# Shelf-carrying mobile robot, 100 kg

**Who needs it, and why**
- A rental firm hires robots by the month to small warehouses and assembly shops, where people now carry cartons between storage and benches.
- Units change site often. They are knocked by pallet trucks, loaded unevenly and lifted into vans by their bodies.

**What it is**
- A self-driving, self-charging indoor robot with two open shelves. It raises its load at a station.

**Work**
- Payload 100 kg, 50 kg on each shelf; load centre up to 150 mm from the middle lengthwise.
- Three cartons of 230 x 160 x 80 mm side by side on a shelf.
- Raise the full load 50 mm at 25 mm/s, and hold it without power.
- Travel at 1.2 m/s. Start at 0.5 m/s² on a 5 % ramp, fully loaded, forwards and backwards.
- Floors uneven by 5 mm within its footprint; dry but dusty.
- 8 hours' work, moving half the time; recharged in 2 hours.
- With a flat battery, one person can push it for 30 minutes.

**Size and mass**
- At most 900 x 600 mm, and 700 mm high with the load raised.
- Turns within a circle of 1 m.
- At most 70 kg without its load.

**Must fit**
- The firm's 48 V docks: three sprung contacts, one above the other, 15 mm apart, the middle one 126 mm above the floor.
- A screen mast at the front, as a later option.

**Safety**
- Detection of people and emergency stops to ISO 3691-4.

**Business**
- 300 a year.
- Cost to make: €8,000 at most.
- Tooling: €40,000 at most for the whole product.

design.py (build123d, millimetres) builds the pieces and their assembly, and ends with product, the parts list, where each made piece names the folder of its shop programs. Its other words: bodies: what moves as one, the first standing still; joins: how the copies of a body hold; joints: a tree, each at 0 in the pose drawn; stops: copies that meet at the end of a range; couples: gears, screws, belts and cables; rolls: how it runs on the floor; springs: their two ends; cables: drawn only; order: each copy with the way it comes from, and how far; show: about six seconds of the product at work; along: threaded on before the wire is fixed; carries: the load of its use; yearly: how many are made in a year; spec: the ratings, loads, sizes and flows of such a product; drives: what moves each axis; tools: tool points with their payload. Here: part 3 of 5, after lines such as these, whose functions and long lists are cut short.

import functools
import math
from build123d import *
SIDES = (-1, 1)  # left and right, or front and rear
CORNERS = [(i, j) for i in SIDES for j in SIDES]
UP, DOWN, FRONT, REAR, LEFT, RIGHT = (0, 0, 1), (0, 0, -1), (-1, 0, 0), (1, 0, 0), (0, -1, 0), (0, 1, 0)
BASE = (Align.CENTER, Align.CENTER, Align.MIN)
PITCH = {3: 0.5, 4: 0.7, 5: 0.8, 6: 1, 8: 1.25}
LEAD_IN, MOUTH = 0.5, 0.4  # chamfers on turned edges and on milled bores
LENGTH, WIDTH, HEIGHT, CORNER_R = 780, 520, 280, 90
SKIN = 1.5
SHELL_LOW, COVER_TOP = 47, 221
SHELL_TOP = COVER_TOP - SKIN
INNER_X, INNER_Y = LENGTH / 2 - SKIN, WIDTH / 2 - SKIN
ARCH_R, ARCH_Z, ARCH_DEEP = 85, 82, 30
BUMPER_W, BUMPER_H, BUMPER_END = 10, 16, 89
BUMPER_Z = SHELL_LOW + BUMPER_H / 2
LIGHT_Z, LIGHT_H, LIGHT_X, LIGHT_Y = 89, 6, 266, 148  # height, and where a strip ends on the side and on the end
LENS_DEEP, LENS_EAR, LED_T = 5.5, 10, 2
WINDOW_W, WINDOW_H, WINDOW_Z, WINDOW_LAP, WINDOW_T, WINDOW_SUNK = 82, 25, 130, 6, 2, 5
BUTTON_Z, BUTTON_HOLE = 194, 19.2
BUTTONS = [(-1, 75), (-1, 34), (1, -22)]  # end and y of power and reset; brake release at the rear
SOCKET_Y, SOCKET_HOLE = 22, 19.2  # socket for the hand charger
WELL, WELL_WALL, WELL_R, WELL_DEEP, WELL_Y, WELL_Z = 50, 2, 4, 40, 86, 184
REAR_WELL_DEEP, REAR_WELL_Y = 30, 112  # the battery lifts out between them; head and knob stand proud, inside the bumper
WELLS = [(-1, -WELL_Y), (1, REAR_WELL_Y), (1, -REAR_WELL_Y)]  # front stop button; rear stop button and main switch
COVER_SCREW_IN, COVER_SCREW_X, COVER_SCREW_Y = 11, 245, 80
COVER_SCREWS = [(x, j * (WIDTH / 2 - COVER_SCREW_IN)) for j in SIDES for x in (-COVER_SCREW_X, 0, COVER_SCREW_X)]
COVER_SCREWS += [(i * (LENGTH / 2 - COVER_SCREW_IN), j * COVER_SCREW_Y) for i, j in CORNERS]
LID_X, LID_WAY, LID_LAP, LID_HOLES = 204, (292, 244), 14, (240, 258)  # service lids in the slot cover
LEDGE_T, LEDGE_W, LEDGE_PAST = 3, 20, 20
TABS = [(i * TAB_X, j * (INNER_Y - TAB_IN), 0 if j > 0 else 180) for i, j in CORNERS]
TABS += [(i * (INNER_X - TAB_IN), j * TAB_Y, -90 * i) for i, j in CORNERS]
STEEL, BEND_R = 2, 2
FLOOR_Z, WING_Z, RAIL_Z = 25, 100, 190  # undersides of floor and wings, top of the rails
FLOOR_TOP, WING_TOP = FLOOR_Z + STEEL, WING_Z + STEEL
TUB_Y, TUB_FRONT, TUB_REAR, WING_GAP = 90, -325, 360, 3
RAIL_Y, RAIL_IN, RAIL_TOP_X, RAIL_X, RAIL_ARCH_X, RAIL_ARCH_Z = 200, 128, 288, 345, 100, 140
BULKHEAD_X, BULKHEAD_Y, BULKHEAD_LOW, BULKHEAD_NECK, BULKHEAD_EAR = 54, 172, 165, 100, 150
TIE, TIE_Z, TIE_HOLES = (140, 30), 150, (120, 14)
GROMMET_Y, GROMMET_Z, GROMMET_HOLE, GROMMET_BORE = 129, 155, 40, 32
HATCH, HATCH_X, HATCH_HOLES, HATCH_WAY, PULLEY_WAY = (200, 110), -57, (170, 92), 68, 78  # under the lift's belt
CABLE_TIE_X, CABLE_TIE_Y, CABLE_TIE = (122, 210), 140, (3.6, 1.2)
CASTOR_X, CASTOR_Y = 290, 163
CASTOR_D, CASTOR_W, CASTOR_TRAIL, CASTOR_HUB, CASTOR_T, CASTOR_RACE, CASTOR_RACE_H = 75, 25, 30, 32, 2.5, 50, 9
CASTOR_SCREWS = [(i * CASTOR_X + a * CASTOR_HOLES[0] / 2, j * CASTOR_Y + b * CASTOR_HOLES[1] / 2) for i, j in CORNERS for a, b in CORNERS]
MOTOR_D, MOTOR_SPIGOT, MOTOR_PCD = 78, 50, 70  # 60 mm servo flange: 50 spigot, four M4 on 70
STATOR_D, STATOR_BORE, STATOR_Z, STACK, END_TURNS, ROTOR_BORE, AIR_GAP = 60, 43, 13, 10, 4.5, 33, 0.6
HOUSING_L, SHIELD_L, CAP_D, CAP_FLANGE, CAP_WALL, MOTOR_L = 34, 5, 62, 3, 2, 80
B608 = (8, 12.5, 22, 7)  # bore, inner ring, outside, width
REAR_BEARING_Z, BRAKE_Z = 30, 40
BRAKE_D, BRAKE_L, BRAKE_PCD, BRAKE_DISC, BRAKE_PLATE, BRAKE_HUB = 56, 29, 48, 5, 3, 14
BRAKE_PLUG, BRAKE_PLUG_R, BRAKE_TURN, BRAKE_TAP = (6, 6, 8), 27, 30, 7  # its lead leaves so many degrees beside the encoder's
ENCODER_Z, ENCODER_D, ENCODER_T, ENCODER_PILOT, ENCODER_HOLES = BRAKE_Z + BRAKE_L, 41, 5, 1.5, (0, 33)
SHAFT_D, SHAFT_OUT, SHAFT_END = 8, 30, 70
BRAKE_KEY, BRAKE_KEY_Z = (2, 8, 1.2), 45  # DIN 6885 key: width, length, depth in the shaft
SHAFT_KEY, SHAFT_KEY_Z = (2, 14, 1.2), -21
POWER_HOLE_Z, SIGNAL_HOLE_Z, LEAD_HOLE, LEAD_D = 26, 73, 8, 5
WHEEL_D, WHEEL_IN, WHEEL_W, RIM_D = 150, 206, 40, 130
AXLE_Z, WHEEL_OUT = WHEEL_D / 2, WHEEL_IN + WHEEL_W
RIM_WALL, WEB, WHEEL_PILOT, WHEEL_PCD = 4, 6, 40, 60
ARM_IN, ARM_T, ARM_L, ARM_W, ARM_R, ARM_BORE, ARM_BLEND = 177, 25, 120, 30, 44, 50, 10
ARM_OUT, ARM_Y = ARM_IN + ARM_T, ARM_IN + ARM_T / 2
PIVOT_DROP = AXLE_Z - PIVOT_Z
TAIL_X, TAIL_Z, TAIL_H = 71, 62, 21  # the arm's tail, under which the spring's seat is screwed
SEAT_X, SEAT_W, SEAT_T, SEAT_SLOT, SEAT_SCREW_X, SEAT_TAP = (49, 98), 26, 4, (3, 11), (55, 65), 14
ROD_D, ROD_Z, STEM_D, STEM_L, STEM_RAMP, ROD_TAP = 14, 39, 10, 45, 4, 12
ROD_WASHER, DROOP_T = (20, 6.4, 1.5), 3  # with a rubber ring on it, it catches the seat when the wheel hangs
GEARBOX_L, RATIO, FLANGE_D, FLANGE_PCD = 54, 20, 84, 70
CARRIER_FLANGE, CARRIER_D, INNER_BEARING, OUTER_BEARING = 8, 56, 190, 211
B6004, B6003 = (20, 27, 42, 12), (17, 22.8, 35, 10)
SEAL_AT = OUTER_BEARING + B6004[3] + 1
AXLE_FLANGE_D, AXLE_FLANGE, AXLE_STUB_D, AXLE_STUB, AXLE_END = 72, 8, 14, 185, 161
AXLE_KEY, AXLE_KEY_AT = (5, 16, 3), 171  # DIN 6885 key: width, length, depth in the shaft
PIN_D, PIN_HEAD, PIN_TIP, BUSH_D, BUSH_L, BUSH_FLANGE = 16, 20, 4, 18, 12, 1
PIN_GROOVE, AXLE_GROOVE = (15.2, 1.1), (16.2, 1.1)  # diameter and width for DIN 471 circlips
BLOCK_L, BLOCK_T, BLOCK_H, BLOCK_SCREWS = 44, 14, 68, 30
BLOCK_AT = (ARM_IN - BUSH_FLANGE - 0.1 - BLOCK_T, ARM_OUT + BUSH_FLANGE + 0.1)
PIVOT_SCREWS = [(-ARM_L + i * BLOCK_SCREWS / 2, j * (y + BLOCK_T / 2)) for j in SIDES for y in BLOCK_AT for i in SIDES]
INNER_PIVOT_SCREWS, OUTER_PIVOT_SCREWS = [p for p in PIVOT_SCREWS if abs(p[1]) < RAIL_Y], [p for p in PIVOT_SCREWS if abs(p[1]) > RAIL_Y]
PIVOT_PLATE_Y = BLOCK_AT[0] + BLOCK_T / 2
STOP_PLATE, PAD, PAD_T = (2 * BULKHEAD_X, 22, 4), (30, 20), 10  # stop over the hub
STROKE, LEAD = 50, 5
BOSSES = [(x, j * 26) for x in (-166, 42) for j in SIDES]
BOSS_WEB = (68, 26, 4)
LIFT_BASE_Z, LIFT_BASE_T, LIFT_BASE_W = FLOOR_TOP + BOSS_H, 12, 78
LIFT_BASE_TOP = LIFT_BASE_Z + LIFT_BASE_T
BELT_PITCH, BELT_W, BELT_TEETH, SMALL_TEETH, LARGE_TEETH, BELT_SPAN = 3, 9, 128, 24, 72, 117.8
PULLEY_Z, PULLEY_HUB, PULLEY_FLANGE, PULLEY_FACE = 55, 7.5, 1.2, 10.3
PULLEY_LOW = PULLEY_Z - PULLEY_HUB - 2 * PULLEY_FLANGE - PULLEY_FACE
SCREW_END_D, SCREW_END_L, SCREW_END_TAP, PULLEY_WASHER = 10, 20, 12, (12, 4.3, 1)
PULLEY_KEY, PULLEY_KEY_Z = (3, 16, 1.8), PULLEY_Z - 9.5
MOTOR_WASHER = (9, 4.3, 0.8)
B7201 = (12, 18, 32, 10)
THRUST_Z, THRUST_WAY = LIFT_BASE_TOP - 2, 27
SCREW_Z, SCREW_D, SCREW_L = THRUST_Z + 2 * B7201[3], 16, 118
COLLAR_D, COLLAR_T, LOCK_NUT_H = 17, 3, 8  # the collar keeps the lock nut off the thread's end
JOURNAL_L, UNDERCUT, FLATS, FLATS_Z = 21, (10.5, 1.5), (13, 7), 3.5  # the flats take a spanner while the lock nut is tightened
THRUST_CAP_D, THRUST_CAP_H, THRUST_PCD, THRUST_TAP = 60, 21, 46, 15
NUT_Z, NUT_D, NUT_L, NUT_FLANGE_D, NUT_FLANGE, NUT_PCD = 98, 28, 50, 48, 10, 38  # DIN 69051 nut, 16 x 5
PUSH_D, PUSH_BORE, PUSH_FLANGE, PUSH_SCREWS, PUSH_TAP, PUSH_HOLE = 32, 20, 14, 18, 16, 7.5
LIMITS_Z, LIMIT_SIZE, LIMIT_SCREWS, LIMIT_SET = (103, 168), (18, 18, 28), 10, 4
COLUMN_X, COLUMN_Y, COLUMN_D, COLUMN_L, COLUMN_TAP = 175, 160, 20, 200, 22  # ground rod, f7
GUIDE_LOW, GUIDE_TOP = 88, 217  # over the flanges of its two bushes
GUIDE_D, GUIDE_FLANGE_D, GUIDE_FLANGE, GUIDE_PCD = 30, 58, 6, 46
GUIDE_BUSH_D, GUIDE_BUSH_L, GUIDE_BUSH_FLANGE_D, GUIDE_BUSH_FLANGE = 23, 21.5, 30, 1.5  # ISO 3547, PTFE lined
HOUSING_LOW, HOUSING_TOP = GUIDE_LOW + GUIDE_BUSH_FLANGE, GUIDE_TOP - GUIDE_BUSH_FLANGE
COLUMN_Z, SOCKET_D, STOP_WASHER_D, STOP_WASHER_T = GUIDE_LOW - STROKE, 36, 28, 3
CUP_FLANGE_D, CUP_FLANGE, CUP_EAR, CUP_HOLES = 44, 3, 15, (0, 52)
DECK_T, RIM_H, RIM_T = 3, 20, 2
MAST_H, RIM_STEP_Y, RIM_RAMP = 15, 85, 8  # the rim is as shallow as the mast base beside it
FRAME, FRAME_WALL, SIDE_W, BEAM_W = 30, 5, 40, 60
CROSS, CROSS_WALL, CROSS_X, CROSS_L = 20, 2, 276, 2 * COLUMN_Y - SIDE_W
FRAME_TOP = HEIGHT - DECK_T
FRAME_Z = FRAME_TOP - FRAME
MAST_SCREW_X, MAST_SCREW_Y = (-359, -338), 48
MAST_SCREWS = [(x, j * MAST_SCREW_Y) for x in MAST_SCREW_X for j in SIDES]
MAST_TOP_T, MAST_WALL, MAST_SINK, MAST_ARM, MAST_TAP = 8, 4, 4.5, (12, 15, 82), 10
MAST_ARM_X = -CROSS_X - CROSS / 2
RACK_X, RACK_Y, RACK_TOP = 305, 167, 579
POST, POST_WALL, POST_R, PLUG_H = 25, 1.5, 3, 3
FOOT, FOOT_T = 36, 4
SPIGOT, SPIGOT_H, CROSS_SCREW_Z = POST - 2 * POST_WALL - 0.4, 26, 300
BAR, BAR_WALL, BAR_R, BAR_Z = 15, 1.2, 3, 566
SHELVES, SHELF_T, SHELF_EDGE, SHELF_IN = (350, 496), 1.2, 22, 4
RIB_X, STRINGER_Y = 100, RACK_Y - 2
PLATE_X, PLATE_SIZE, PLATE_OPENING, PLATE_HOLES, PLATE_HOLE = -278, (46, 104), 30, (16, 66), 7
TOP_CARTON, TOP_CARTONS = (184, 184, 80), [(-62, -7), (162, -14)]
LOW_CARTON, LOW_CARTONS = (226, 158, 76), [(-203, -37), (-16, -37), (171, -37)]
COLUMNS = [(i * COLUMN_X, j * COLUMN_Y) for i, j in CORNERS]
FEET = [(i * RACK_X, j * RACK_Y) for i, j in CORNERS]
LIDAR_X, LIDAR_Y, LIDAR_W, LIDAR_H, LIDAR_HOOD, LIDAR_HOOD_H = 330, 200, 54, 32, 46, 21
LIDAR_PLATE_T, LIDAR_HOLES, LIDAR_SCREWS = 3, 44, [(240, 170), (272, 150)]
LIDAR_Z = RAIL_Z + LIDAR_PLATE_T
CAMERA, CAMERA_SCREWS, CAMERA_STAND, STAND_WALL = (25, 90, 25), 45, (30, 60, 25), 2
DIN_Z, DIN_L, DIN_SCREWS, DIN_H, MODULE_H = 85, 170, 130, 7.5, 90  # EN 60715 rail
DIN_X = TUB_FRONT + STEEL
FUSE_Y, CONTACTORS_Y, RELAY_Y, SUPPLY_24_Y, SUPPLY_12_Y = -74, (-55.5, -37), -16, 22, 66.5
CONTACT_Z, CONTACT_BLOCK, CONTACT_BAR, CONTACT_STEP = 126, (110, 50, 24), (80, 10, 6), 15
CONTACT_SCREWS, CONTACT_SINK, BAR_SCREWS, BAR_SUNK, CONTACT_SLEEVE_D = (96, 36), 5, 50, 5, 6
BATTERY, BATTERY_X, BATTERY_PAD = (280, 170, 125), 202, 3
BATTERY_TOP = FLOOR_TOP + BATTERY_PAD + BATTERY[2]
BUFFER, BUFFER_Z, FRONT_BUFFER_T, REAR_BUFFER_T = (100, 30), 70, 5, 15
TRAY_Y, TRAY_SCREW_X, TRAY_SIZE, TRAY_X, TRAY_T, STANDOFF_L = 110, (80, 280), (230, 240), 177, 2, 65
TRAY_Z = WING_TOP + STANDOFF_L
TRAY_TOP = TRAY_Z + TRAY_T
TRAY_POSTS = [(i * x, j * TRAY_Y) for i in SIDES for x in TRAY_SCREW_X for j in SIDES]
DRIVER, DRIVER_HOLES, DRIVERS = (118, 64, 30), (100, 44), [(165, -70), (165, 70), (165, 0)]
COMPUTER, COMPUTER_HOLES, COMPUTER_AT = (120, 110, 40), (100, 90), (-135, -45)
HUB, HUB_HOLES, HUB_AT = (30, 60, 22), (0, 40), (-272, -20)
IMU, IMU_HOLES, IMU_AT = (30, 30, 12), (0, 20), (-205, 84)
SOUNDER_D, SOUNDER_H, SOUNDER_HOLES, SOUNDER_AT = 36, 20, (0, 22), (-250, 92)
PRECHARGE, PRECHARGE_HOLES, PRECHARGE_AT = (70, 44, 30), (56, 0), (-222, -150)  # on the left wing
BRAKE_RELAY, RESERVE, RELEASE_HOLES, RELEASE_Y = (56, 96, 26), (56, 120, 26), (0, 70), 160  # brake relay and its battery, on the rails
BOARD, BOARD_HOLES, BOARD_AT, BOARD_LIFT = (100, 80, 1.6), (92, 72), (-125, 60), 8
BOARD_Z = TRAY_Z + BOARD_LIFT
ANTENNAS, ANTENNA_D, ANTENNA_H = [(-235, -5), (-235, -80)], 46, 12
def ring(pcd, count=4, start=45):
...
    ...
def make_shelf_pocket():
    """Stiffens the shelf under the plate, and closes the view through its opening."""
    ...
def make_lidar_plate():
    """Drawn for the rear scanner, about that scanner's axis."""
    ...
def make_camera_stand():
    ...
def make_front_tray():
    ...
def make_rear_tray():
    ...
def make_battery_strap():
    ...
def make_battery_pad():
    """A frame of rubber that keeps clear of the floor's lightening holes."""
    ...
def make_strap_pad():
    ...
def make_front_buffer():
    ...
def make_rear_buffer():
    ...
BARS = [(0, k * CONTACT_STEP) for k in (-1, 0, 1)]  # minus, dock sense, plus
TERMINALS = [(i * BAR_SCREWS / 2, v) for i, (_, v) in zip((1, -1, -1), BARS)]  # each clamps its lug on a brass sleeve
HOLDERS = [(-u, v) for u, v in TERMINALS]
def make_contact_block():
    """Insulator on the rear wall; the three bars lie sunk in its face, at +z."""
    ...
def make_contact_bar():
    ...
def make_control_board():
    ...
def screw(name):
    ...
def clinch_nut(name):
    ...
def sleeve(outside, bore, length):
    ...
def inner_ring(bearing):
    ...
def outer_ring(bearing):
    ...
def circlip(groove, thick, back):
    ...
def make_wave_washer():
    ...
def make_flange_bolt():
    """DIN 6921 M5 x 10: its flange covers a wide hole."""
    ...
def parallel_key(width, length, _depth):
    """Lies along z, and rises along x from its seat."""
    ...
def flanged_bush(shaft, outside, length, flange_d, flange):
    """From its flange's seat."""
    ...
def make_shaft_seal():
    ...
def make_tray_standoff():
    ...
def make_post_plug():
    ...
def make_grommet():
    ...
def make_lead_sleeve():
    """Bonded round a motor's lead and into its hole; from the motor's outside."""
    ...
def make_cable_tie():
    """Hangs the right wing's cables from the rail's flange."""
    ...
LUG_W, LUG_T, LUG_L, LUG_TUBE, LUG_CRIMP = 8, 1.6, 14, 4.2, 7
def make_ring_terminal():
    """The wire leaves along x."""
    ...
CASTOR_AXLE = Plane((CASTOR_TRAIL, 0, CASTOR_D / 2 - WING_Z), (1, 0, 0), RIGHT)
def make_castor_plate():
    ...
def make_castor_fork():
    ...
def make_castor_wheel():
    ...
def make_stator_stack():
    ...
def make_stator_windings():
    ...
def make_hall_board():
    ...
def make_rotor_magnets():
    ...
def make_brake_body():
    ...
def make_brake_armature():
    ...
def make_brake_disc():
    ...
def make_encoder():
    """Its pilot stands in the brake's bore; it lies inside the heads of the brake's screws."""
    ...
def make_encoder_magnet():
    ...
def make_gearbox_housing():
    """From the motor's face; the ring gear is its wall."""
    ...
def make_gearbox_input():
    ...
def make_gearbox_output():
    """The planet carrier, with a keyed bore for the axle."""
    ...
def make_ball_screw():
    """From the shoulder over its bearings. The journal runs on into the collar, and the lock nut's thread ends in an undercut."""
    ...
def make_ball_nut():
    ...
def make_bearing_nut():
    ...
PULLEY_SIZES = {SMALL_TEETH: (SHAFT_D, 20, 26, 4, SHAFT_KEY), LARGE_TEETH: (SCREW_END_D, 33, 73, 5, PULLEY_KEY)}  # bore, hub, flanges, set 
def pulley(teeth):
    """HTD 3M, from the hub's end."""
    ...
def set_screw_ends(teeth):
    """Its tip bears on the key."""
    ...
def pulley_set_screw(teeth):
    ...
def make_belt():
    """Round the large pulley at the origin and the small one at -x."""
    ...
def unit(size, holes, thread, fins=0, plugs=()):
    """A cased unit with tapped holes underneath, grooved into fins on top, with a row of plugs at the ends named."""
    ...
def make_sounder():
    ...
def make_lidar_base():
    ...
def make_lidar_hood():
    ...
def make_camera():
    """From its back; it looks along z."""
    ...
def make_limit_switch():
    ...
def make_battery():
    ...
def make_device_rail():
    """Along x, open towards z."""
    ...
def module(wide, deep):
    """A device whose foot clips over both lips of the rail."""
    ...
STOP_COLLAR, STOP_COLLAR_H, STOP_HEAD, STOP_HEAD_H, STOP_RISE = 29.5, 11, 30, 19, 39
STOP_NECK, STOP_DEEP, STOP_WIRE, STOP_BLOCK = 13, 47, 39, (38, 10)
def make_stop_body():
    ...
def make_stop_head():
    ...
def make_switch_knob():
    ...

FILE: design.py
def make_stop_nut():
    with BuildPart() as nut:
        add(Pos(0, 0, -WELL_WALL - 6) * sleeve(29, 22, 6))
        drill(level(-WELL_WALL), ring(29, 12, 0), 2.9, 6)
    return nut.part


def contact_blocks(count):
    """So many blocks on a coupling; the wires go in at their ends, and are clamped from behind."""
    long, wide = STOP_BLOCK
    poles = [wide * (k - (count - 1) / 2) for k in range(count)]
    clamps = [(x, j * (long - 10) / 2) for x in poles for j in SIDES]
    with BuildPart() as contacts:
        with BuildSketch(level(-STOP_NECK)):
            RectangleRounded(STOP_COLLAR, STOP_COLLAR, 2)
        extrude(amount=-6)
        with Locations(*[(x, 0, -STOP_DEEP) for x in poles]):
            Box(wide - 0.3, long, STOP_DEEP - STOP_NECK - 6, align=BASE)
        with Locations(*[(x, j * long / 2, -STOP_WIRE) for x in poles for j in SIDES]):
            Box(4.5, 12, 4.5, mode=Mode.SUBTRACT)
        with Locations(*[(x, y, -STOP_DEEP) for x, y in clamps]):
            Cylinder(3.25, 3, align=BASE, mode=Mode.SUBTRACT)
        with Locations(*[(x, y, 1 - STOP_DEEP) for x, y in clamps]):
            Cylinder(2.75, 2.4, align=BASE)
    return contacts.part


BUTTON_DEEP, BUTTON_TAB = 30, 7


def make_button_body():
    with BuildPart() as body:
        revolve(section((0, -BUTTON_DEEP), (17, -BUTTON_DEEP), (17, -16), (19, -16), (19, 0), (22, 0), (22, 2, 0.8), (14.7, 2), (14.7, -3), (0, -3)))
        with Locations(*[(x, 0, -BUTTON_DEEP) for x in (-4.75, 0, 4.75)]):  # solder tabs
            Box(0.5, 2.8, BUTTON_TAB, align=(Align.CENTER, Align.CENTER, Align.MAX))
    return body.part


def make_button_cap():
    with BuildPart() as cap:
        revolve(section((0, -3), (5, -3), (5, -0.5), (14.5, -0.5), (14.5, 2.3, 0.3), (0, 2.3)))
    return cap.part


def make_panel_nut():
    with BuildPart() as nut:
        with BuildSketch():
            RegularPolygon(11, 6, major_radius=False)
            Circle(9.5, mode=Mode.SUBTRACT)
        extrude(amount=3)
    return nut.part


def make_charge_socket():
    with BuildPart() as socket:
        revolve(section((0, -20), (19, -20), (19, 0), (23, 0), (23, 2), (20, 2), (20, 8, LEAD_IN), (16, 8), (16, 6), (0, 6)))
        drill(level(6), ring(8, 3, 90), 2.5, 12)  # sunk contacts: plus, minus and pilot
    return socket.part


def make_antenna():
    with BuildPart() as antenna:
        revolve(section((0, 0), (ANTENNA_D, 0), (ANTENNA_D - 2, ANTENNA_H, 3), (0, ANTENNA_H)))
    return antenna.part


def make_collision_strip():
    """The rear one."""
    with BuildPart() as strip:
        extrude(band(BUMPER_W, 0), BUMPER_H / 2, both=True)
        fillet([edge for face in strip.faces().filter_by(Axis.Z) for edge in face.outer_wire().edges()], 6)
        with Locations((BUMPER_END, 0)):
            Box(LENGTH, LENGTH, 2 * BUMPER_H, align=(Align.MIN, Align.CENTER, Align.CENTER), mode=Mode.INTERSECT)
    return strip.part


def make_led_strip():
    with BuildPart() as strip:
        extrude(corner_band(-LENS_DEEP, -LENS_DEEP - LED_T, LENS_EAR), LIGHT_H / 2, both=True)
    return strip.part


def carton(size):
    """Closed by a tape along x, that runs a little way down both ends."""
    long, wide, high = size
    with BuildPart() as box:
        Box(long, wide, high, align=BASE)
        fillet(box.edges(), 1.5)
        with Locations((0, 0, high - 24)):
            Box(long + 0.6, 26, 24.3, align=BASE)
        with Locations((0, 0, 3)):
            Box(long - 6, wide - 6, high - 6, align=BASE, mode=Mode.SUBTRACT)
    return box.part


# ---------------------------------------------------------------- places


def at(x, y, z, way=UP):
    """A place whose z points that way; on a wall its x lies along y."""
    return Plane((x, y, z), (0, 1, 0) if way[0] else (1, 0, 0), way).location


FLIP = Rot(180, 0, 0)
DRIVES = [Pos(0, 0, AXLE_Z) * Rot(-90 * s, 0, 0) for s in SIDES]  # z runs outward along the axle
PIVOTS = [Pos(-ARM_L, 0, -PIVOT_DROP) * d for d in DRIVES]
GEARBOXES = [d * Pos(0, 0, ARM_IN - GEARBOX_L) for d in DRIVES]
LIFT_MOTOR = Pos(-BELT_SPAN, 0, LIFT_BASE_TOP)
MOTORS = [g * FLIP * Rot(0, 0, 90 * s) for g, s in zip(GEARBOXES, SIDES)] + [LIFT_MOTOR]  # left, right, lift; the wheels' leads leave upward
CASTORS = [Pos(i * CASTOR_X, j * CASTOR_Y, WING_Z) for i, j in CORNERS]
MOTOR_LEADS = [Rot(0, 0, turn) * at(d / 2, 0, z, REAR) for turn, d, z in ((0, MOTOR_D, POWER_HOLE_Z), (0, CAP_D, SIGNAL_HOLE_Z), (BRAKE_TURN, CAP_D, SIGNAL_HOLE_Z))]
SEATS = [Pos(0, 0, TAIL_Z) * FLIP, Pos(0, 0, TAIL_Z - SEAT_T)]
BUMP_STOPS = [Pos(0, s * (RAIL_Y - STOP_PLATE[1] / 2), RAIL_ARCH_Z) for s in SIDES]
HALF_TURNS = [Rot(0, 0, 180), Rot(0, 0, 0)]  # a piece drawn for the rear or the right serves the front or the left
LIGHTS = [Pos(0, 0, LIGHT_Z) * Rot(*turn) for turn in ((0, 0, 180), (0, 180, 0), (180, 0, 0), (0, 0, 0))]
LIDARS = [turn * Pos(LIDAR_X, LIDAR_Y, 0) for turn in HALF_TURNS]
RELEASE_UNITS = [turn * Pos(0, RELEASE_Y, RAIL_Z) * Rot(0, 0, -90) for turn in HALF_TURNS]  # their plugs face the middle
LIDAR_PLATE_SCREWS = [(i * x, i * y) for i in SIDES for x, y in LIDAR_SCREWS]
WELL_X = {-1: WELL_DEEP - INNER_X, 1: INNER_X - REAR_WELL_DEEP}
SWITCHES = [at(WELL_X[i], y, WELL_Z, (i, 0, 0)) * Rot(0, 0, 90) for i, y in WELLS]
PANELS = [at(i * LENGTH / 2, y, BUTTON_Z, (i, 0, 0)) for i, y in [*BUTTONS, (1, SOCKET_Y)]]

CONTACTS = at(TUB_REAR, 0, CONTACT_Z, REAR)
LIMITS = [at(BULKHEAD_X, 0, z, FRONT) for z in LIMITS_Z]
STRAP_SCREWS = grid((0, 2 * TRAY_Y), (BATTERY_X, 0))
BOARD_SCREWS = grid(BOARD_HOLES, BOARD_AT)
POSTS = [Pos(x, y, 0) * HALF_TURNS[y > 0] for x, y in FEET]  # the cross screws face inward
ACROSS = Rot(90, 0, 0)  # lays a tube along y

if __name__ == "__main__":
    lift_boss, castor_plate, castor_fork, castor_wheel = make_lift_boss(), make_castor_plate(), make_castor_fork(), make_castor_wheel()
    motor_housing, motor_shaft, end_shield, motor_cap = make_motor_housing(), make_motor_shaft(), make_end_shield(), make_motor_cap()
    stator_stack, stator_windings, hall_board, rotor_magnets = make_stator_stack(), make_stator_windings(), make_hall_board(), make_rotor_magnets()
    brake_body, brake_armature, brake_disc, encoder, encoder_magnet = make_brake_body(), make_brake_armature(), make_brake_disc(), make_encoder(), make_encoder_magnet()
    swing_arm, pivot_block, pivot_pin, pivot_bush = make_swing_arm(), make_pivot_block(), make_pivot_pin(), flanged_bush(PIN_D, BUSH_D, BUSH_L, 24, BUSH_FLANGE)
    gearbox_housing, gearbox_input, gearbox_output = make_gearbox_housing(), make_gearbox_input(), make_gearbox_output()
    hub_carrier, axle, shaft_seal, wheel_rim, tyre, wheel_cover = make_hub_carrier(), make_axle(), make_shaft_seal(), make_wheel_rim(), make_tyre(), make_wheel_cover()
    rail, stop_plate, bump_pad, bumper_rail = make_rail(), make_stop_plate(), make_bump_pad(), make_bumper_rail()
    spring_seat, spring_rod, suspension_spring, column_cup = make_spring_seat(), make_spring_rod(), make_suspension_spring(), make_column_cup()
    guide_housing, column, column_socket, stop_washer = make_guide_housing(), make_column(), make_column_socket(), make_stop_washer()
    arch_liner, side_ledge, end_ledge, shell_tab = make_arch_liner(), make_side_ledge(), make_end_ledge(), make_shell_tab()
    rear_well, well_floor, light_lens, led_strip, collision_strip = make_rear_well(), make_well_floor(), make_light_lens(), make_led_strip(), make_collision_strip()
    stop_body, stop_head, stop_nut, stop_contacts = make_stop_body(), make_stop_head(), make_stop_nut(), contact_blocks(3)
    button_body, button_cap, panel_nut, antenna = make_button_body(), make_button_cap(), make_panel_nut(), make_antenna()
    lidar_plate, lidar_base, lidar_hood, limit_switch = make_lidar_plate(), make_lidar_base(), make_lidar_hood(), make_limit_switch()
    frame_side, mast_arm, rack_foot = make_frame_side(), make_mast_arm(), make_rack_foot()
    rack_post, post_plug, end_rail, shelf_rib, stringer = make_rack_post(), make_post_plug(), make_end_rail(), make_shelf_rib(), make_stringer()
    contact_bar, tray_standoff, grommet = make_contact_bar(), make_tray_standoff(), make_grommet()
    wave_washer, flange_bolt = make_wave_washer(), make_flange_bolt()
    guide_bush = flanged_bush(COLUMN_D, GUIDE_BUSH_D, GUIDE_BUSH_L, GUIDE_BUSH_FLANGE_D, GUIDE_BUSH_FLANGE)
    lead_sleeve, cable_tie, ring_terminal, pivot_plate = make_lead_sleeve(), make_cable_tie(), make_ring_terminal(), make_pivot_plate()
    assembly = Compound(children=[
        Location() * make_pan(),  # Pan-1
        *[turn * rail for turn in HALF_TURNS],  # Rail
        at(-BULKHEAD_X - STEEL, 0, 0, REAR) * make_front_bulkhead(),  # Front bulkhead-1
        at(BULKHEAD_X, 0, 0, REAR) * make_rear_bulkhead(),  # Rear bulkhead-1
        at(TUB_FRONT, 0, 0, REAR) * make_front_wall(),  # Front wall-1
        at(TUB_REAR - STEEL, 0, 0, REAR) * make_rear_wall(),  # Rear wall-1
        *[Pos(x, y, FLOOR_TOP) * lift_boss for x, y in BOSSES],  # Lift boss
        *[at(x, j * GROMMET_Y, GROMMET_Z, REAR) * grommet for x in (-BULKHEAD_X - STEEL, BULKHEAD_X) for j in SIDES],  # Grommet
        *[Pos(x, y, WING_TOP) * clinch_nut("Castor nut") for x, y in CASTOR_SCREWS],  # Castor nut
        *[Pos(x, y, WING_TOP) * clinch_nut("Cup nut") for x, y in CUP_SCREWS],  # Cup nut
        *[Pos(x, y, WING_TOP) * clinch_nut("Pivot nut") for x, y in OUTER_PIVOT_SCREWS],  # Pivot nut
        *[Pos(-ARM_L, j * PIVOT_PLATE_Y, WING_TOP) * pivot_plate for j in SIDES],  # Pivot plate
        at(BULKHEAD_X, 0, FLOOR_TOP + BOSS_WEB[1] / 2, FRONT) * make_boss_web(),  # Boss web-1
        *[at(x, y, RAIL_Z - STEEL, DOWN) * clinch_nut("Guide nut") for x, y in GUIDE_SCREWS],  # Guide nut
        *[at(x, y, RAIL_Z - STEEL, DOWN) * clinch_nut("Lidar plate nut") for x, y in LIDAR_PLATE_SCREWS],  # Lidar plate nut
        *[at(x, y, WING_Z, DOWN) * clinch_nut("Tray nut") for x, y in TRAY_POSTS],  # Tray nut
        *[at(x, y, WING_Z, DOWN) * clinch_nut("Strap nut") for x, y in STRAP_SCREWS],  # Strap nut
        *[at(TUB_FRONT, j * DIN_SCREWS / 2, DIN_Z, FRONT) * clinch_nut("Device rail nut") for j in SIDES],  # Device rail nut
        *[CONTACTS * at(u, v, -STEEL, DOWN) * clinch_nut("Contact block nut") for u, v in grid(CONTACT_SCREWS)],  # Contact block nut
        *[Pos(x, y, FLOOR_TOP) * clinch_nut("Hatch nut") for x, y in HATCH_SCREWS],  # Hatch nut
        *[place * stop_plate for place in BUMP_STOPS],  # Stop plate
        *[place * Pos(0, 0, -PAD_T) * bump_pad for place in BUMP_STOPS],  # Bump pad
        *[Pos(0, 0, SHELL_LOW) * turn * bumper_rail for turn in HALF_TURNS],  # Bumper rail
        Pos(0, 0, SHELL_LOW) * HALF_TURNS[0] * make_front_stay(),  # Front stay-1
        Pos(0, 0, SHELL_LOW) * make_rear_stay(),  # Rear stay-1
        Pos(HATCH_X, 0, FLOOR_Z - SKIN) * make_belt_hatch(),  # Belt hatch-1
        *[at(x, y, FLOOR_Z - SKIN, DOWN) * screw("Hatch screw") for x, y in HATCH_SCREWS],  # Hatch screw
        *[turn * Pos(i * x, 0, 0) * cable_tie for turn in HALF_TURNS for i in SIDES for x in CABLE_TIE_X],  # Cable tie

        *[c * castor_plate for c in CASTORS],  # Castor plate
        *[c * castor_fork for c in CASTORS],  # Castor fork
        *[c * CASTOR_AXLE.location * castor_wheel for c in CASTORS],  # Castor wheel
        *[at(x, y, WING_Z - CASTOR_T, DOWN) * screw("Castor screw") for x, y in CASTOR_SCREWS],  # Castor screw

        *[m * motor_housing for m in MOTORS],  # Motor housing
        *[m * Pos(0, 0, STATOR_Z) * stator_stack for m in MOTORS],  # Stator stack
        *[m * Pos(0, 0, STATOR_Z) * stator_windings for m in MOTORS],  # Stator windings
        *[m * Pos(0, 0, STATOR_Z + STACK + END_TURNS) * hall_board for m in MOTORS],  # Hall board
        *[m * Pos(0, 0, STATOR_Z - 2) * rotor_magnets for m in MOTORS],  # Rotor magnets
        *[m * motor_shaft for m in MOTORS],  # Motor shaft
        *[m * Pos(0, 0, z) * inner_ring(B608) for m in MOTORS for z in (0, REAR_BEARING_Z)],  # Motor bearing inner
        *[m * Pos(0, 0, z) * outer_ring(B608) for m in MOTORS for z in (0, REAR_BEARING_Z)],  # Motor bearing outer
        *[m * Pos(0, 0, REAR_BEARING_Z + B608[3]) * wave_washer for m in MOTORS],  # Wave washer
        *[m * end_shield for m in MOTORS],  # End shield
        *[m * Pos(SHAFT_D / 2 - SHAFT_KEY[2], 0, SHAFT_KEY_Z) * parallel_key(*SHAFT_KEY) for m in MOTORS],  # Shaft key
        *[m * Pos(SHAFT_D / 2 - BRAKE_KEY[2], 0, BRAKE_KEY_Z) * parallel_key(*BRAKE_KEY) for m in MOTORS],  # Brake key
        *[m * Pos(0, 0, BRAKE_Z) * brake_body for m in MOTORS],  # Brake body
        *[m * Pos(0, 0, BRAKE_Z) * brake_armature for m in MOTORS],  # Brake armature
        *[m * Pos(0, 0, BRAKE_Z) * brake_disc for m in MOTORS],  # Brake disc
        *[m * Pos(0, 0, SHAFT_END) * encoder_magnet for m in MOTORS],  # Encoder magnet
        *[m * Pos(0, 0, ENCODER_Z) * encoder for m in MOTORS],  # Encoder
        *[m * Pos(u, v, BRAKE_Z + BRAKE_L) * screw("Brake screw") for m in MOTORS for u, v in BRAKE_SCREWS],  # Brake screw
        *[m * Pos(u, v, ENCODER_Z + ENCODER_T) * screw("Encoder screw") for m in MOTORS for u, v in grid(ENCODER_HOLES)],  # Encoder screw
        *[m * motor_cap for m in MOTORS],  # Motor cap
        *[m * Pos(u, v, HOUSING_L + SHIELD_L + CAP_FLANGE) * screw("Motor screw") for m in MOTORS for u, v in MOTOR_SCREWS],  # Motor screw
        *[m * Pos(u, v, HOUSING_L + SHIELD_L + CAP_FLANGE) * screw("Drive motor bolt") for m in MOTORS[:2] for u, v in MOTOR_BOLTS],  # Drive motor bolt
        *[LIFT_MOTOR * at(u, v, -LIFT_BASE_T, DOWN) * sleeve(*MOTOR_WASHER) for u, v in MOTOR_SCREWS],  # Lift motor washer
        *[LIFT_MOTOR * at(u, v, -LIFT_BASE_T - MOTOR_WASHER[2], DOWN) * screw("Lift motor bolt") for u, v in MOTOR_SCREWS],  # Lift motor bolt
        *[m * hole * lead_sleeve for m in MOTORS for hole in MOTOR_LEADS],  # Lead sleeve

        *[at(0, s * ARM_Y + ARM_T / 2, AXLE_Z, LEFT) * swing_arm for s in SIDES],  # Swing arm
        *[place * spring_seat for place in SEATS],  # Spring seat
        *[at(x, y, TAIL_Z - SEAT_T, DOWN) * screw("Seat screw") for x, y in SEAT_SCREWS],  # Seat screw
        *[Pos(x, y, TAIL_Z) * suspension_spring for x, y in SPRINGS],  # Suspension spring
        *[Pos(x, y, ROD_Z) * spring_rod for x, y in SPRINGS],  # Spring rod
        *[Pos(x, y, ROD_Z) * sleeve(ROD_WASHER[0], STEM_D + 0.4, DROOP_T) for x, y in SPRINGS],  # Droop ring
        *[at(x, y, ROD_Z, DOWN) * sleeve(*ROD_WASHER) for x, y in SPRINGS],  # Rod washer
        *[end * screw("Rod screw") for x, y in SPRINGS for end in (at(x, y, RAIL_Z), at(x, y, ROD_Z - ROD_WASHER[2], DOWN))],  # Rod screw
        *[p * end * pivot_bush for p in PIVOTS for end in (at(0, 0, ARM_IN, DOWN), at(0, 0, ARM_OUT))],  # Pivot bush
        *[p * Pos(0, 0, z) * HALF_TURNS[s < 0] * pivot_block for p, s in zip(PIVOTS, SIDES) for z in BLOCK_AT],  # Pivot block
        *[p * Pos(0, 0, BLOCK_AT[1] + BLOCK_T) * pivot_pin for p in PIVOTS],  # Pivot pin
        *[p * Pos(0, 0, BLOCK_AT[0] - 1.15) * circlip(PIN_GROOVE[0], 1, 2.2) for p in PIVOTS],  # Pivot circlip
        *[at(x, y, WING_Z - BLOCK_H, DOWN) * screw("Pivot screw") for x, y in PIVOT_SCREWS],  # Pivot screw
        *[g * gearbox_housing for g in GEARBOXES],  # Gearbox housing
        *[m * FLIP * gearbox_input for m in MOTORS[:2]],  # Gearbox input
        *[g * gearbox_output for g in GEARBOXES],  # Gearbox output
        *[g * at(u, v, GEARBOX_L - 6, DOWN) * screw("Gearbox screw") for g in GEARBOXES for u, v in ring(FLANGE_PCD, 4, 0)],  # Gearbox screw
        *[d * Pos(0, 0, ARM_OUT) * hub_carrier for d in DRIVES],  # Hub carrier
        *[d * Pos(0, 0, OUTER_BEARING) * inner_ring(B6004) for d in DRIVES],  # Wheel bearing inner
        *[d * Pos(0, 0, OUTER_BEARING) * outer_ring(B6004) for d in DRIVES],  # Wheel bearing outer
        *[d * Pos(0, 0, INNER_BEARING) * inner_ring(B6003) for d in DRIVES],  # Hub bearing inner
        *[d * Pos(0, 0, INNER_BEARING) * outer_ring(B6003) for d in DRIVES],  # Hub bearing outer
        *[d * Pos(0, 0, SEAL_AT) * shaft_seal for d in DRIVES],  # Axle seal
        *[d * Pos(0, 0, WHEEL_OUT - WEB) * axle for d in DRIVES],  # Axle
        *[d * Pos(0, 0, INNER_BEARING - 1.05) * circlip(AXLE_GROOVE[0], 1, 2.3) for d in DRIVES],  # Axle circlip
        *[d * Pos(AXLE_STUB_D / 2 - AXLE_KEY[2], 0, AXLE_KEY_AT) * parallel_key(*AXLE_KEY) for d in DRIVES],  # Axle key
        *[d * Pos(0, 0, WHEEL_IN) * wheel_rim for d in DRIVES],  # Wheel rim
        *[d * Pos(0, 0, WHEEL_IN) * tyre for d in DRIVES],  # Tyre
        *[d * Pos(u, v, WHEEL_OUT) * screw("Wheel screw") for d in DRIVES for u, v in ring(WHEEL_PCD, 5, 0)],  # Wheel screw
        *[d * Pos(0, 0, WHEEL_OUT) * wheel_cover for d in DRIVES],  # Wheel cover

        Pos(0, 0, LIFT_BASE_Z) * make_lift_base(),  # Lift base-1
        *[Pos(x, y, LIFT_BASE_TOP) * screw("Lift base screw") for x, y in BOSSES],  # Lift base screw
        at(-BULKHEAD_X - STEEL, 0, TIE_Z, FRONT) * make_bulkhead_tie(),  # Bulkhead tie-1
        *[at(-BULKHEAD_X, y, z, REAR) * clinch_nut("Tie nut") for y, z in TIE_SCREWS],  # Tie nut
        *[at(-BULKHEAD_X - 2 * STEEL, y, z, FRONT) * screw("Tie screw") for y, z in TIE_SCREWS],  # Tie screw
        *[Pos(0, 0, THRUST_Z + k * B7201[3]) * inner_ring(B7201) for k in range(2)],  # Thrust bearing inner
        *[Pos(0, 0, THRUST_Z + k * B7201[3]) * outer_ring(B7201) for k in range(2)],  # Thrust bearing outer
        Pos(0, 0, LIFT_BASE_TOP) * make_thrust_cap(),  # Thrust cap-1
        *[at(x, y, LIFT_BASE_Z, DOWN) * screw("Thrust cap screw") for x, y in ring(THRUST_PCD)],  # Thrust cap screw
        Pos(0, 0, SCREW_Z) * make_ball_screw(),  # Ball screw-1
        Pos(0, 0, THRUST_Z - COLLAR_T) * sleeve(COLLAR_D, B7201[0] + 0.04, COLLAR_T),  # Bearing collar-1
        Pos(0, 0, THRUST_Z - COLLAR_T - LOCK_NUT_H) * make_bearing_nut(),  # Bearing nut-1
        Pos(0, 0, NUT_Z) * make_ball_nut(),  # Ball nut-1
        Pos(0, 0, NUT_Z + NUT_FLANGE) * make_push_tube(),  # Push tube-1
        *[at(x, y, NUT_Z, DOWN) * screw("Ball nut screw") for x, y in ring(NUT_PCD)],  # Ball nut screw
        at(0, 0, PULLEY_Z, DOWN) * pulley(LARGE_TEETH),  # Large pulley-1
        at(0, 0, PULLEY_Z, DOWN) * pulley_set_screw(LARGE_TEETH),  # Large pulley set screw-1
        Pos(SCREW_END_D / 2 - PULLEY_KEY[2], 0, PULLEY_KEY_Z) * parallel_key(*PULLEY_KEY),  # Pulley key-1
        at(0, 0, PULLEY_LOW, DOWN) * sleeve(*PULLEY_WASHER),  # Pulley washer-1
        at(0, 0, PULLEY_LOW - PULLEY_WASHER[2], DOWN) * screw("Pulley screw"),  # Pulley screw-1
        at(-BELT_SPAN, 0, PULLEY_Z, DOWN) * pulley(SMALL_TEETH),  # Small pulley-1
        at(-BELT_SPAN, 0, PULLEY_Z, DOWN) * pulley_set_screw(SMALL_TEETH),  # Small pulley set screw-1
        Pos(0, 0, PULLEY_Z - PULLEY_HUB - PULLEY_FLANGE - PULLEY_FACE / 2) * make_belt(),  # Belt-1
        *[place * limit_switch for place in LIMITS],  # Limit switch
        *[place * at(u, v, -STEEL, DOWN) * screw("Limit switch screw") for place in LIMITS for u, v in grid((LIMIT_SCREWS, 0))],  # Limit switch screw
        *[Pos(x, y, HOUSING_LOW) * guide_housing for x, y in COLUMNS],  # Guide housing
        *[end * guide_bush for x, y in COLUMNS for end in (at(x, y, HOUSING_LOW, DOWN), at(x, y, HOUSING_TOP))],  # Guide bush
        *[Pos(x, y, RAIL_Z + GUIDE_FLANGE) * screw("Guide screw") for x, y in GUIDE_SCREWS],  # Guide screw
        *[Pos(x, y, COLUMN_Z) * column for x, y in COLUMNS],  # Column
        *[Pos(x, y, GUIDE_TOP) * column_socket for x, y in COLUMNS],  # Column socket
        *[Pos(x, y, COLUMN_Z - STOP_WASHER_T) * stop_washer for x, y in COLUMNS],  # Stop washer
        *[at(x, y, COLUMN_Z - STOP_WASHER_T, DOWN) * screw("Column foot screw") for x, y in COLUMNS],  # Column foot screw
        *[Pos(x, y, FRAME_Z + FRAME_WALL) * screw("Column top screw") for x, y in COLUMNS],  # Column top screw
        *[at(x, y, WING_Z, DOWN) * column_cup for x, y in COLUMNS],  # Column cup
        *[at(x, y, WING_Z - CUP_FLANGE, DOWN) * flange_bolt for x, y in CUP_SCREWS],  # Cup screw

        *[turn * at(0, COLUMN_Y, FRAME_Z + FRAME / 2, REAR) * frame_side for turn in HALF_TURNS],  # Frame side
        Pos(0, 0, FRAME_Z + FRAME / 2) * ACROSS * make_frame_beam(),  # Frame beam-1
        Pos(-CROSS_X, CROSS_L / 2, FRAME_TOP - CROSS / 2) * ACROSS * make_frame_end(),  # Frame end-1
        Pos(CROSS_X, CROSS_L / 2 - 1, FRAME_TOP - CROSS / 2) * ACROSS * make_deck_rib(),  # Deck rib-1
        *[Plane((MAST_ARM_X, j * MAST_SCREW_Y, HEIGHT - MAST_TOP_T - MAST_ARM[1] / 2), LEFT, FRONT).location * mast_arm for j in SIDES],  # Mast arm
        *[at(x, y, FRAME_TOP - FRAME_WALL, DOWN) * clinch_nut("Foot nut") for x, y in FEET],  # Foot nut
        *[Pos(x, y, FRAME_Z + FRAME_WALL) * screw("Push tube screw") for x, y in grid((PUSH_SCREWS, 0))],  # Push tube screw
        Pos(0, 0, FRAME_TOP) * make_deck_plate(),  # Deck plate-1
        Pos(0, 0, HEIGHT - RIM_H) * make_deck_rim(),  # Deck rim-1
        *[p * Pos(0, 0, HEIGHT) * rack_foot for p in POSTS],  # Rack foot
        *[p * Pos(0, 0, HEIGHT + FOOT_T + SPIGOT_H) * screw("Foot screw") for p in POSTS],  # Foot screw
        *[p * Pos(0, 0, HEIGHT + FOOT_T) * rack_post for p in POSTS],  # Rack post
        *[p * at(0, -POST / 2, CROSS_SCREW_Z, LEFT) * screw("Cross screw") for p in POSTS],  # Cross screw
        *[p * Pos(0, 0, RACK_TOP - PLUG_H) * post_plug for p in POSTS],  # Post plug
        *[Pos(i * RACK_X, RACK_Y - POST / 2, BAR_Z) * ACROSS * end_rail for i in SIDES],  # End rail
        Pos(0, 0, SHELVES[0]) * make_lower_shelf(),  # Lower shelf-1
        Pos(0, 0, SHELVES[1]) * make_upper_shelf(),  # Upper shelf-1
        *[at(POST / 2 - RACK_X, j * STRINGER_Y, z - SHELF_T - BAR / 2, REAR) * stringer for z in SHELVES for j in SIDES],  # Stringer
        *[Pos(i * RIB_X, STRINGER_Y - BAR / 2, z - SHELF_T - BAR / 2) * ACROSS * shelf_rib for z in SHELVES for i in SIDES],  # Shelf rib
        Pos(PLATE_X, 0, SHELVES[1]) * make_shelf_plate(),  # Shelf plate-1
        Pos(PLATE_X, 0, SHELVES[1] - SHELF_T) * make_shelf_pocket(),  # Shelf pocket-1
        *[Pos(x, y, SHELVES[0]) * Rot(0, 0, 90) * carton(LOW_CARTON) for x, y in LOW_CARTONS],  # Long carton
        *[Pos(x, y, SHELVES[1]) * carton(TOP_CARTON) for x, y in TOP_CARTONS],  # Square carton

        Location() * make_shell(),  # Shell-1
        *[turn * Pos(0, INNER_Y, ARCH_Z) * ACROSS * arch_liner for turn in HALF_TURNS],  # Arch liner
        *[turn * Pos(0, WIDTH / 2 - COVER_SCREW_IN, SHELL_TOP - LEDGE_T) * side_ledge for turn in HALF_TURNS],  # Side ledge
        *[turn * Pos(LENGTH / 2 - COVER_SCREW_IN, 0, SHELL_TOP - LEDGE_T) * Rot(0, 0, -90) * end_ledge for turn in HALF_TURNS],  # End ledge
        *[Pos(x, y, WING_TOP) * Rot(0, 0, turn) * shell_tab for x, y, turn in TABS],  # Shell tab
        SWITCHES[0] * make_switch_well(),  # Switch well-1
        *[place * rear_well for place in SWITCHES[1:]],  # Rear well
        *[place * Pos(0, 0, -WELL_WALL) * well_floor for place in SWITCHES],  # Well floor
        *[Pos(x, y, WING_TOP + LEDGE_T) * clinch_nut("Shell nut") for x, y, _ in TABS],  # Shell nut
        *[at(x, y, WING_Z, DOWN) * flange_bolt for x, y, _ in TABS],  # Shell screw
        *[at(x, y, SHELL_TOP - LEDGE_T, DOWN) * clinch_nut("Cover nut") for x, y in COVER_SCREWS],  # Cover nut
        Pos(0, 0, SHELL_TOP) * make_slot_cover(),  # Slot cover-1
        *[Pos(x, y, COVER_TOP) * screw("Cover screw") for x, y in COVER_SCREWS],  # Cover screw
        *[at(x, y, SHELL_TOP, DOWN) * clinch_nut("Lid nut") for x, y in LID_SCREWS],  # Lid nut
        Pos(-LID_X, 0, COVER_TOP) * make_front_lid(),  # Front lid-1
        Pos(LID_X, 0, COVER_TOP) * make_rear_lid(),  # Rear lid-1
        *[Pos(x, y, COVER_TOP + SKIN) * screw("Lid screw") for x, y in LID_SCREWS],  # Lid screw
        *[place * light_lens for place in LIGHTS],  # Light lens
        *[place * led_strip for place in LIGHTS],  # LED strip
        at(-INNER_X, 0, WINDOW_Z, REAR) * make_window_collar(),  # Window collar-1
        at(WINDOW_SUNK - INNER_X, 0, WINDOW_Z, REAR) * make_camera_window(),  # Camera window-1
        *[Pos(0, 0, BUMPER_Z) * turn * collision_strip for turn in HALF_TURNS],  # Collision strip
        *[place * stop_body for place in SWITCHES[:2]],  # Stop button body
        *[place * stop_head for place in SWITCHES[:2]],  # Stop button head

        *[place * stop_nut for place in SWITCHES[:2]],  # Stop button nut
        *[place * stop_contacts for place in SWITCHES[:2]],  # Stop button contacts
        SWITCHES[2] * stop_body,  # Main switch body-1
        SWITCHES[2] * make_switch_knob(),  # Main switch knob-1
        SWITCHES[2] * stop_nut,  # Main switch nut-1
        SWITCHES[2] * contact_blocks(2),  # Main switch contacts-1
        *[place * button_body for place in PANELS[:2]],  # Push button body
        *[place * button_cap for place in PANELS[:2]],  # Push button cap
        PANELS[2] * button_body,  # Release button body-1
        PANELS[2] * button_cap,  # Release button cap-1
        PANELS[3] * make_charge_socket(),  # Charge socket-1
        *[place * at(0, 0, -SKIN, DOWN) * panel_nut for place in PANELS],  # Panel nut
        *[Pos(x, y, COVER_TOP + SKIN) * antenna for x, y in ANTENNAS],  # Antenna
        Pos(0, 0, HEIGHT - MAST_H) * make_mast_base(),  # Mast base-1
        *[Pos(x, y, HEIGHT - MAST_SINK) * screw("Mast screw") for x, y in MAST_SCREWS],  # Mast screw

        *[place * Pos(0, 0, RAIL_Z) * lidar_plate for place in LIDARS],  # Lidar plate
        *[place * Pos(0, 0, LIDAR_Z) * lidar_base for place in LIDARS],  # Lidar base
        *[place * Pos(0, 0, LIDAR_Z + LIDAR_H) * lidar_hood for place in LIDARS],  # Lidar hood
        *[place * at(u, v, RAIL_Z, DOWN) * screw("Lidar screw") for place in LIDARS for u, v in ring(LIDAR_HOLES * math.sqrt(2), 4, 0)],  # Lidar screw
        *[Pos(x, y, LIDAR_Z) * screw("Lidar plate screw") for x, y in LIDAR_PLATE_SCREWS],  # Lidar plate screw
        Pos(TUB_FRONT - CAMERA_STAND[0] / 2, 0, WINDOW_Z) * ACROSS * make_camera_stand(),  # Camera stand-1
        at(TUB_FRONT - CAMERA_STAND[0], 0, WINDOW_Z, FRONT) * make_camera(),  # Depth camera-1
        *[at(DIN_X, j * CAMERA_SCREWS / 2, WINDOW_Z, REAR) * screw("Camera screw") for j in SIDES],  # Camera screw
        at(DIN_X, 0, DIN_Z, REAR) * make_device_rail(),  # Device rail-1
        *[at(DIN_X + 1, j * DIN_SCREWS / 2, DIN_Z, REAR) * screw("Device rail screw") for j in SIDES],  # Device rail screw
        at(DIN_X, FUSE_Y, DIN_Z, REAR) * module(18, 65.5),  # Fuse holder-1
        *[at(DIN_X, y, DIN_Z, REAR) * module(18, 65.5) for y in CONTACTORS_Y],  # Contactor
        at(DIN_X, RELAY_Y, DIN_Z, REAR) * module(22.5, 95.5),  # Safety relay-1
        at(DIN_X, SUPPLY_24_Y, DIN_Z, REAR) * module(52.5, 55.5),  # Converter 24 V-1
        at(DIN_X, SUPPLY_12_Y, DIN_Z, REAR) * module(35, 55.5),  # Converter 12 V-1
        Pos(*PRECHARGE_AT, WING_TOP) * Rot(0, 0, 90) * unit(PRECHARGE, PRECHARGE_HOLES, 4, 4, [1]),  # Precharge module-1
        RELEASE_UNITS[0] * unit(BRAKE_RELAY, RELEASE_HOLES, 4, 0, [1]),  # Brake relay-1
        RELEASE_UNITS[1] * unit(RESERVE, RELEASE_HOLES, 4, 0, [1]),  # Release battery-1
        *[at(x, y, z, DOWN) * screw("Module screw") for places, z in ((PRECHARGE_SCREWS, WING_Z), (RELEASE_SCREWS, RAIL_Z - STEEL)) for x, y in places],  # Module screw
        CONTACTS * make_contact_block(),  # Contact block-1
        *[CONTACTS * Pos(u, v, CONTACT_BLOCK[2] - BAR_SUNK) * contact_bar for u, v in BARS],  # Contact bar
        *[CONTACTS * Pos(u, v) * sleeve(CONTACT_SLEEVE_D, 4.2, CONTACT_BLOCK[2] - BAR_SUNK) for u, v in TERMINALS],  # Contact sleeve
        *[CONTACTS * at(u, v, 0, DOWN) * HALF_TURNS[u < 0] * ring_terminal for u, v in TERMINALS],  # Ring terminal
        *[CONTACTS * at(u, v, z, DOWN) * screw("Contact screw") for places, z in ((HOLDERS, 0), (TERMINALS, -LUG_T)) for u, v in places],  # Contact screw
        *[CONTACTS * Pos(u, v, CONTACT_BLOCK[2] - CONTACT_SINK) * screw("Contact block screw") for u, v in grid(CONTACT_SCREWS)],  # Contact block screw
        Pos(BATTERY_X, 0, FLOOR_TOP) * make_battery_pad(),  # Battery pad-1
        at(BULKHEAD_X + STEEL, 0, BUFFER_Z, REAR) * make_front_buffer(),  # Front buffer-1
        at(TUB_REAR - STEEL, 0, BUFFER_Z, FRONT) * make_rear_buffer(),  # Rear buffer-1
        Pos(BATTERY_X, 0, FLOOR_TOP + BATTERY_PAD) * make_battery(),  # Battery-1
        Pos(BATTERY_X, 0, BATTERY_TOP) * make_strap_pad(),  # Strap pad-1
        Pos(BATTERY_X, 0, 0) * make_battery_strap(),  # Battery strap-1
        *[Pos(x, y, WING_TOP + STEEL) * flange_bolt for x, y in STRAP_SCREWS],  # Strap screw
        *[Pos(x, y, WING_TOP) * tray_standoff for x, y in TRAY_POSTS],  # Tray standoff
        Pos(0, 0, TRAY_Z) * make_front_tray(),  # Front tray-1
        Pos(0, 0, TRAY_Z) * make_rear_tray(),  # Rear tray-1
        *[Pos(x, y, TRAY_TOP) * screw("Tray screw") for x, y in TRAY_POSTS],  # Tray screw
        *[Pos(x, y, TRAY_TOP) * unit(DRIVER, DRIVER_HOLES, 4, 7, SIDES) for x, y in DRIVERS],  # Servo driver
        *[at(x, y, TRAY_Z, DOWN) * screw("Driver screw") for x, y in DRIVER_SCREWS],  # Driver screw
        Pos(*COMPUTER_AT, TRAY_TOP) * unit(COMPUTER, COMPUTER_HOLES, 4, 12, [-1]),  # Computer-1
        *[at(x, y, TRAY_Z, DOWN) * screw("Computer screw") for x, y in grid(COMPUTER_HOLES, COMPUTER_AT)],  # Computer screw
        Pos(*HUB_AT, TRAY_TOP) * unit(HUB, HUB_HOLES, 3, 0, [1]),  # Ethernet switch-1
        Pos(*IMU_AT, TRAY_TOP) * unit(IMU, IMU_HOLES, 3),  # Inertial sensor-1
        Pos(*SOUNDER_AT, TRAY_TOP) * make_sounder(),  # Sounder-1
        *[at(x, y, TRAY_Z, DOWN) * screw("Small unit screw") for x, y in SMALL_UNIT_SCREWS],  # Small unit screw
        *[Pos(x, y, TRAY_Z) * sleeve(4.2, 3, BOARD_LIFT) for x, y in BOARD_SCREWS],  # Board standoff
        Pos(*BOARD_AT, BOARD_Z) * make_control_board(),  # Control board-1
        *[Pos(x, y, BOARD_Z + BOARD[2]) * screw("Board screw") for x, y in BOARD_SCREWS],  # Board screw
    ])


# ---------------------------------------------------------------- the list of pieces

S235, DC01, SHEET_ALU, BAR_ALU, TUBE_ALU, C45 = "mild steel S235", "steel DC01", "aluminium 5052-H32", "aluminium 6061-T6", "aluminium 6063-T6", "steel C45"
BLACK, WHITE, GREY, ANODISED, BLACKED = "#1e1f1d paint", "#f2f2ee paint", "dark grey paint", "aluminium", "blackened steel"
MADE = [  # material, finish, pieces
    (S235, GREY, ["Pan", "Rail", "Front bulkhead", "Rear bulkhead", "Front wall", "Rear wall", "Lift boss", "Boss web", "Stop plate", "Pivot plate",
                  "Bumper rail", "Front stay", "Rear stay", "Bulkhead tie", "Battery strap"]),
    (S235, "zinc steel", ["Spring seat", "Stop washer"]),
    ("spring steel", "zinc steel", ["Suspension spring"]),
    (S235, BLACK, ["Rack post", "End rail", "Shelf rib", "Stringer"]),
    (DC01, BLACK, ["Lower shelf", "Upper shelf", "Shelf plate", "Shelf pocket"]),
    (SHEET_ALU, WHITE, ["Shell", "Arch liner", "Side ledge", "End ledge", "Shell tab", "Well floor", "Window collar"]),
    (TUBE_ALU, WHITE, ["Switch well", "Rear well"]),
    (SHEET_ALU, "#0c0c0c paint", ["Slot cover", "Front lid", "Rear lid"]),
    (SHEET_ALU, BLACK, ["Deck plate", "Deck rim"]),
    (TUBE_ALU, BLACK, ["Frame side", "Frame beam", "Frame end", "Deck rib", "Mast arm"]),
    (TUBE_ALU, ANODISED, ["Camera stand"]),
    (SHEET_ALU, ANODISED, ["Front tray", "Rear tray", "Lidar plate", "Belt hatch"]),
    (BAR_ALU, ANODISED, ["Swing arm", "Pivot block", "Hub carrier", "Wheel rim", "Lift base", "Thrust cap", "Guide housing"]),
    (BAR_ALU, "black anodised", ["Motor housing", "Motor cap", "Push tube", "Column socket"]),
    (BAR_ALU, BLACK, ["Mast base", "Rack foot"]),
    (C45, BLACKED, ["Motor shaft", "End shield", "Axle", "Pivot pin", "Spring rod"]),
    ("hardened shaft steel", "chrome", ["Column"]),
    ("PP", "black plastic", ["Column cup"]),
    ("rubber NR", "black rubber", ["Tyre", "Bump pad", "Battery pad", "Front buffer", "Rear buffer"]),
    ("foam", "black foam", ["Strap pad"]),
    ("ABS", "#5c5d58 plastic", ["Wheel cover"]),
    ("acrylic", "#b51f33 plastic", ["Light lens"]),
    ("acrylic", "#1c1c1a plastic", ["Camera window"]),
    ("acetal (POM)", "black plastic", ["Contact block"]),
    ("brass C260", "nickel", ["Contact bar"]),
    ("FR4", "green", ["Control board"]),
]


def thread(d, start, end, pitch=None, male=False):
    return {"male": male, "d": d, "pitch": pitch or PITCH[d], "from": start, "to": end}


def tapped(d, places, deep):
    return [thread(d, (x, y, 0), (x, y, deep)) for x, y in places]


def bought(name, material, finish, grams, threads=(), **more):
    return {"bought": name, "material": material, "finish": finish, "grams": grams, **({"threads": threads} if threads else {}), **more}


MOTOR = "frameless torque motor 60 x 10, bore 33, 48 V 200 W, 0.5 N m, Hall sensors"
BRAKE = "spring-applied brake 1 N m, 24 V 9 W, bore 8, 56 x 29, with two M3 in its back for an encoder"
ENCODER = "on-axis magnetic encoder 14 bit, 5 V, in an aluminium case, with its magnet"
GEARBOX = "planetary gearbox 20:1, two stages, 25 N m, hollow keyed output"
CASTOR = "swivel castor for 75 kg, polyurethane wheel 75 x 25, plate with four 6.6 holes, 100 high"
BALL_SCREW = "ball screw and nut 16 x 5, 118 long above its machined end, 13.5 kN"
THRUST = "angular contact ball bearing 7201, 12 x 32 x 10, matched for a light preload back to back"
SMALL_PULLEY, LARGE_PULLEY = (f"timing pulley HTD 3M with keyway and set screw, {n} teeth, for a 9 mm belt, bore {PULLEY_SIZES[n][0]}" for n in (SMALL_TEETH, LARGE_TEETH))
STOP = "emergency stop button 22 mm, 30 mm head, key release, 3 NC"
MAIN_SWITCH = "rotary main switch 22 mm, 60 V 32 A"
BUTTON = "stainless push button for a 19 mm hole, momentary, 2 NO, 24 V 2 A"
LIDAR = "safety laser scanner 270 degrees, 24 V 4 W, Ethernet, switched protective fields to 3 m with two OSSD outputs"
GRUB = {teeth: set_screw_ends(teeth) for teeth in PULLEY_SIZES}
BOUGHT = {
    "Stator stack": bought(MOTOR, "laminated silicon steel", "steel", 68),
    "Stator windings": bought(MOTOR, "copper, potted", "copper", 70),
    "Hall board": bought(MOTOR, "glass-epoxy board", "green", 2.4),
    "Rotor magnets": bought(MOTOR, "steel ring with neodymium magnets", "nickel", 54),
    "Motor bearing inner": {"bought": "BEARING 608"}, "Motor bearing outer": {"bought": "BEARING 608"},
    "Wave washer": bought("wave spring washer for bearing 608, 21.6 x 17.8 x 0.3, 30 N", "spring steel", "bright steel", 0.3, flexible=True),
    "Wheel bearing inner": {"bought": "BEARING 6004"}, "Wheel bearing outer": {"bought": "BEARING 6004"},
    "Hub bearing inner": {"bought": "BEARING 6003"}, "Hub bearing outer": {"bought": "BEARING 6003"},
    "Thrust bearing inner": bought(THRUST, "bearing steel", "ground steel", 11), "Thrust bearing outer": bought(THRUST, "bearing steel", "ground steel", 26),
    "Brake body": bought(BRAKE, S235, "zinc steel", 254, [thread(3, (x, y, BRAKE_L), (x, y, BRAKE_L - BRAKE_TAP)) for x, y in grid(ENCODER_HOLES)]),
    "Brake armature": bought(BRAKE, S235, "grey steel", 51),
    "Brake disc": bought(BRAKE, "steel hub, aluminium disc with linings", "black linings", 25),
    "Encoder": bought(ENCODER, "aluminium", "black anodised", 16), "Encoder magnet": bought(ENCODER, "neodymium", "nickel", 0.5),
    "Brake key": bought("parallel key DIN 6885 A 2 x 2 x 8", C45, "bright steel", 0.3),
    "Shaft key": bought("parallel key DIN 6885 A 2 x 2 x 14", C45, "bright steel", 0.4),
    "Pulley key": bought("parallel key DIN 6885 A 3 x 3 x 16", C45, "bright steel", 1.1),
    "Axle key": bought("parallel key DIN 6885 A 5 x 5 x 16", C45, "bright steel", 3),
    "Gearbox housing": bought(GEARBOX, "steel", BLACKED, 560, tapped(4, GEARBOX_TAPS, 10)),
    "Gearbox input": bought(GEARBOX, "steel", "bright steel", 50), "Gearbox output": bought(GEARBOX, "steel", "bright steel", 240),
    "Axle seal": bought("rotary shaft seal 30 x 47 x 7, type AS, nbr", "rubber", "black rubber", 16),
    "Axle circlip": bought("shaft circlip DIN 471 17 x 1, groove 16.2 x 1.1", "spring steel", BLACKED, 0.8, flexible=True),
    "Pivot circlip": bought("shaft circlip DIN 471 16 x 1, groove 15.2 x 1.1", "spring steel", BLACKED, 0.7, flexible=True),
    "Pivot bush": bought("flanged plain bush 16 x 18 x 12, flange 24, plastic", "filled pa6 with solid lubricant", "dark grey plastic", 1.2),
    "Castor plate": bought(CASTOR, "zinc steel", "zinc steel", 153), "Castor fork": bought(CASTOR, "zinc steel", "zinc steel", 194),
    "Castor wheel": bought(CASTOR, "polyurethane on nylon", "dark grey plastic", 87),
    "Ball screw": bought(BALL_SCREW, "bearing steel", "bright steel", 220,
                         [thread(SCREW_D, (0, 0, FLATS_Z + FLATS[1]), (0, 0, SCREW_L), LEAD, True),
                          thread(12, (0, 0, PULLEY_Z - SCREW_Z), (0, 0, -JOURNAL_L - UNDERCUT[1]), 1, True),
                          thread(4, *[(0, 0, PULLEY_Z - SCREW_Z - SCREW_END_L + deep) for deep in (0, SCREW_END_TAP)])]),
    "Ball nut": bought(BALL_SCREW, "bearing steel", "grey steel", 220, [thread(SCREW_D, (0, 0, 0), (0, 0, NUT_L), LEAD)]),
    "Bearing nut": bought("slotted self-locking bearing nut M12 x 1", "steel", BLACKED, 14, [thread(12, (0, 0, 0), (0, 0, LOCK_NUT_H), 1)]),
    "Bearing collar": bought("ground bearing collar 12 x 17 x 3", "bearing steel", "ground steel", 2.7),
    "Rod washer": bought("large or penny washer M6, 20 x 1.5, zinc steel", "zinc steel", "zinc steel", 3.3),
    "Droop ring": bought("rubber washer 20 x 10.4 x 3", "rubber", "black rubber", 0.8),
    "Small pulley": bought(SMALL_PULLEY, "aluminium 6061", ANODISED, 16, [thread(4, *GRUB[SMALL_TEETH])]),
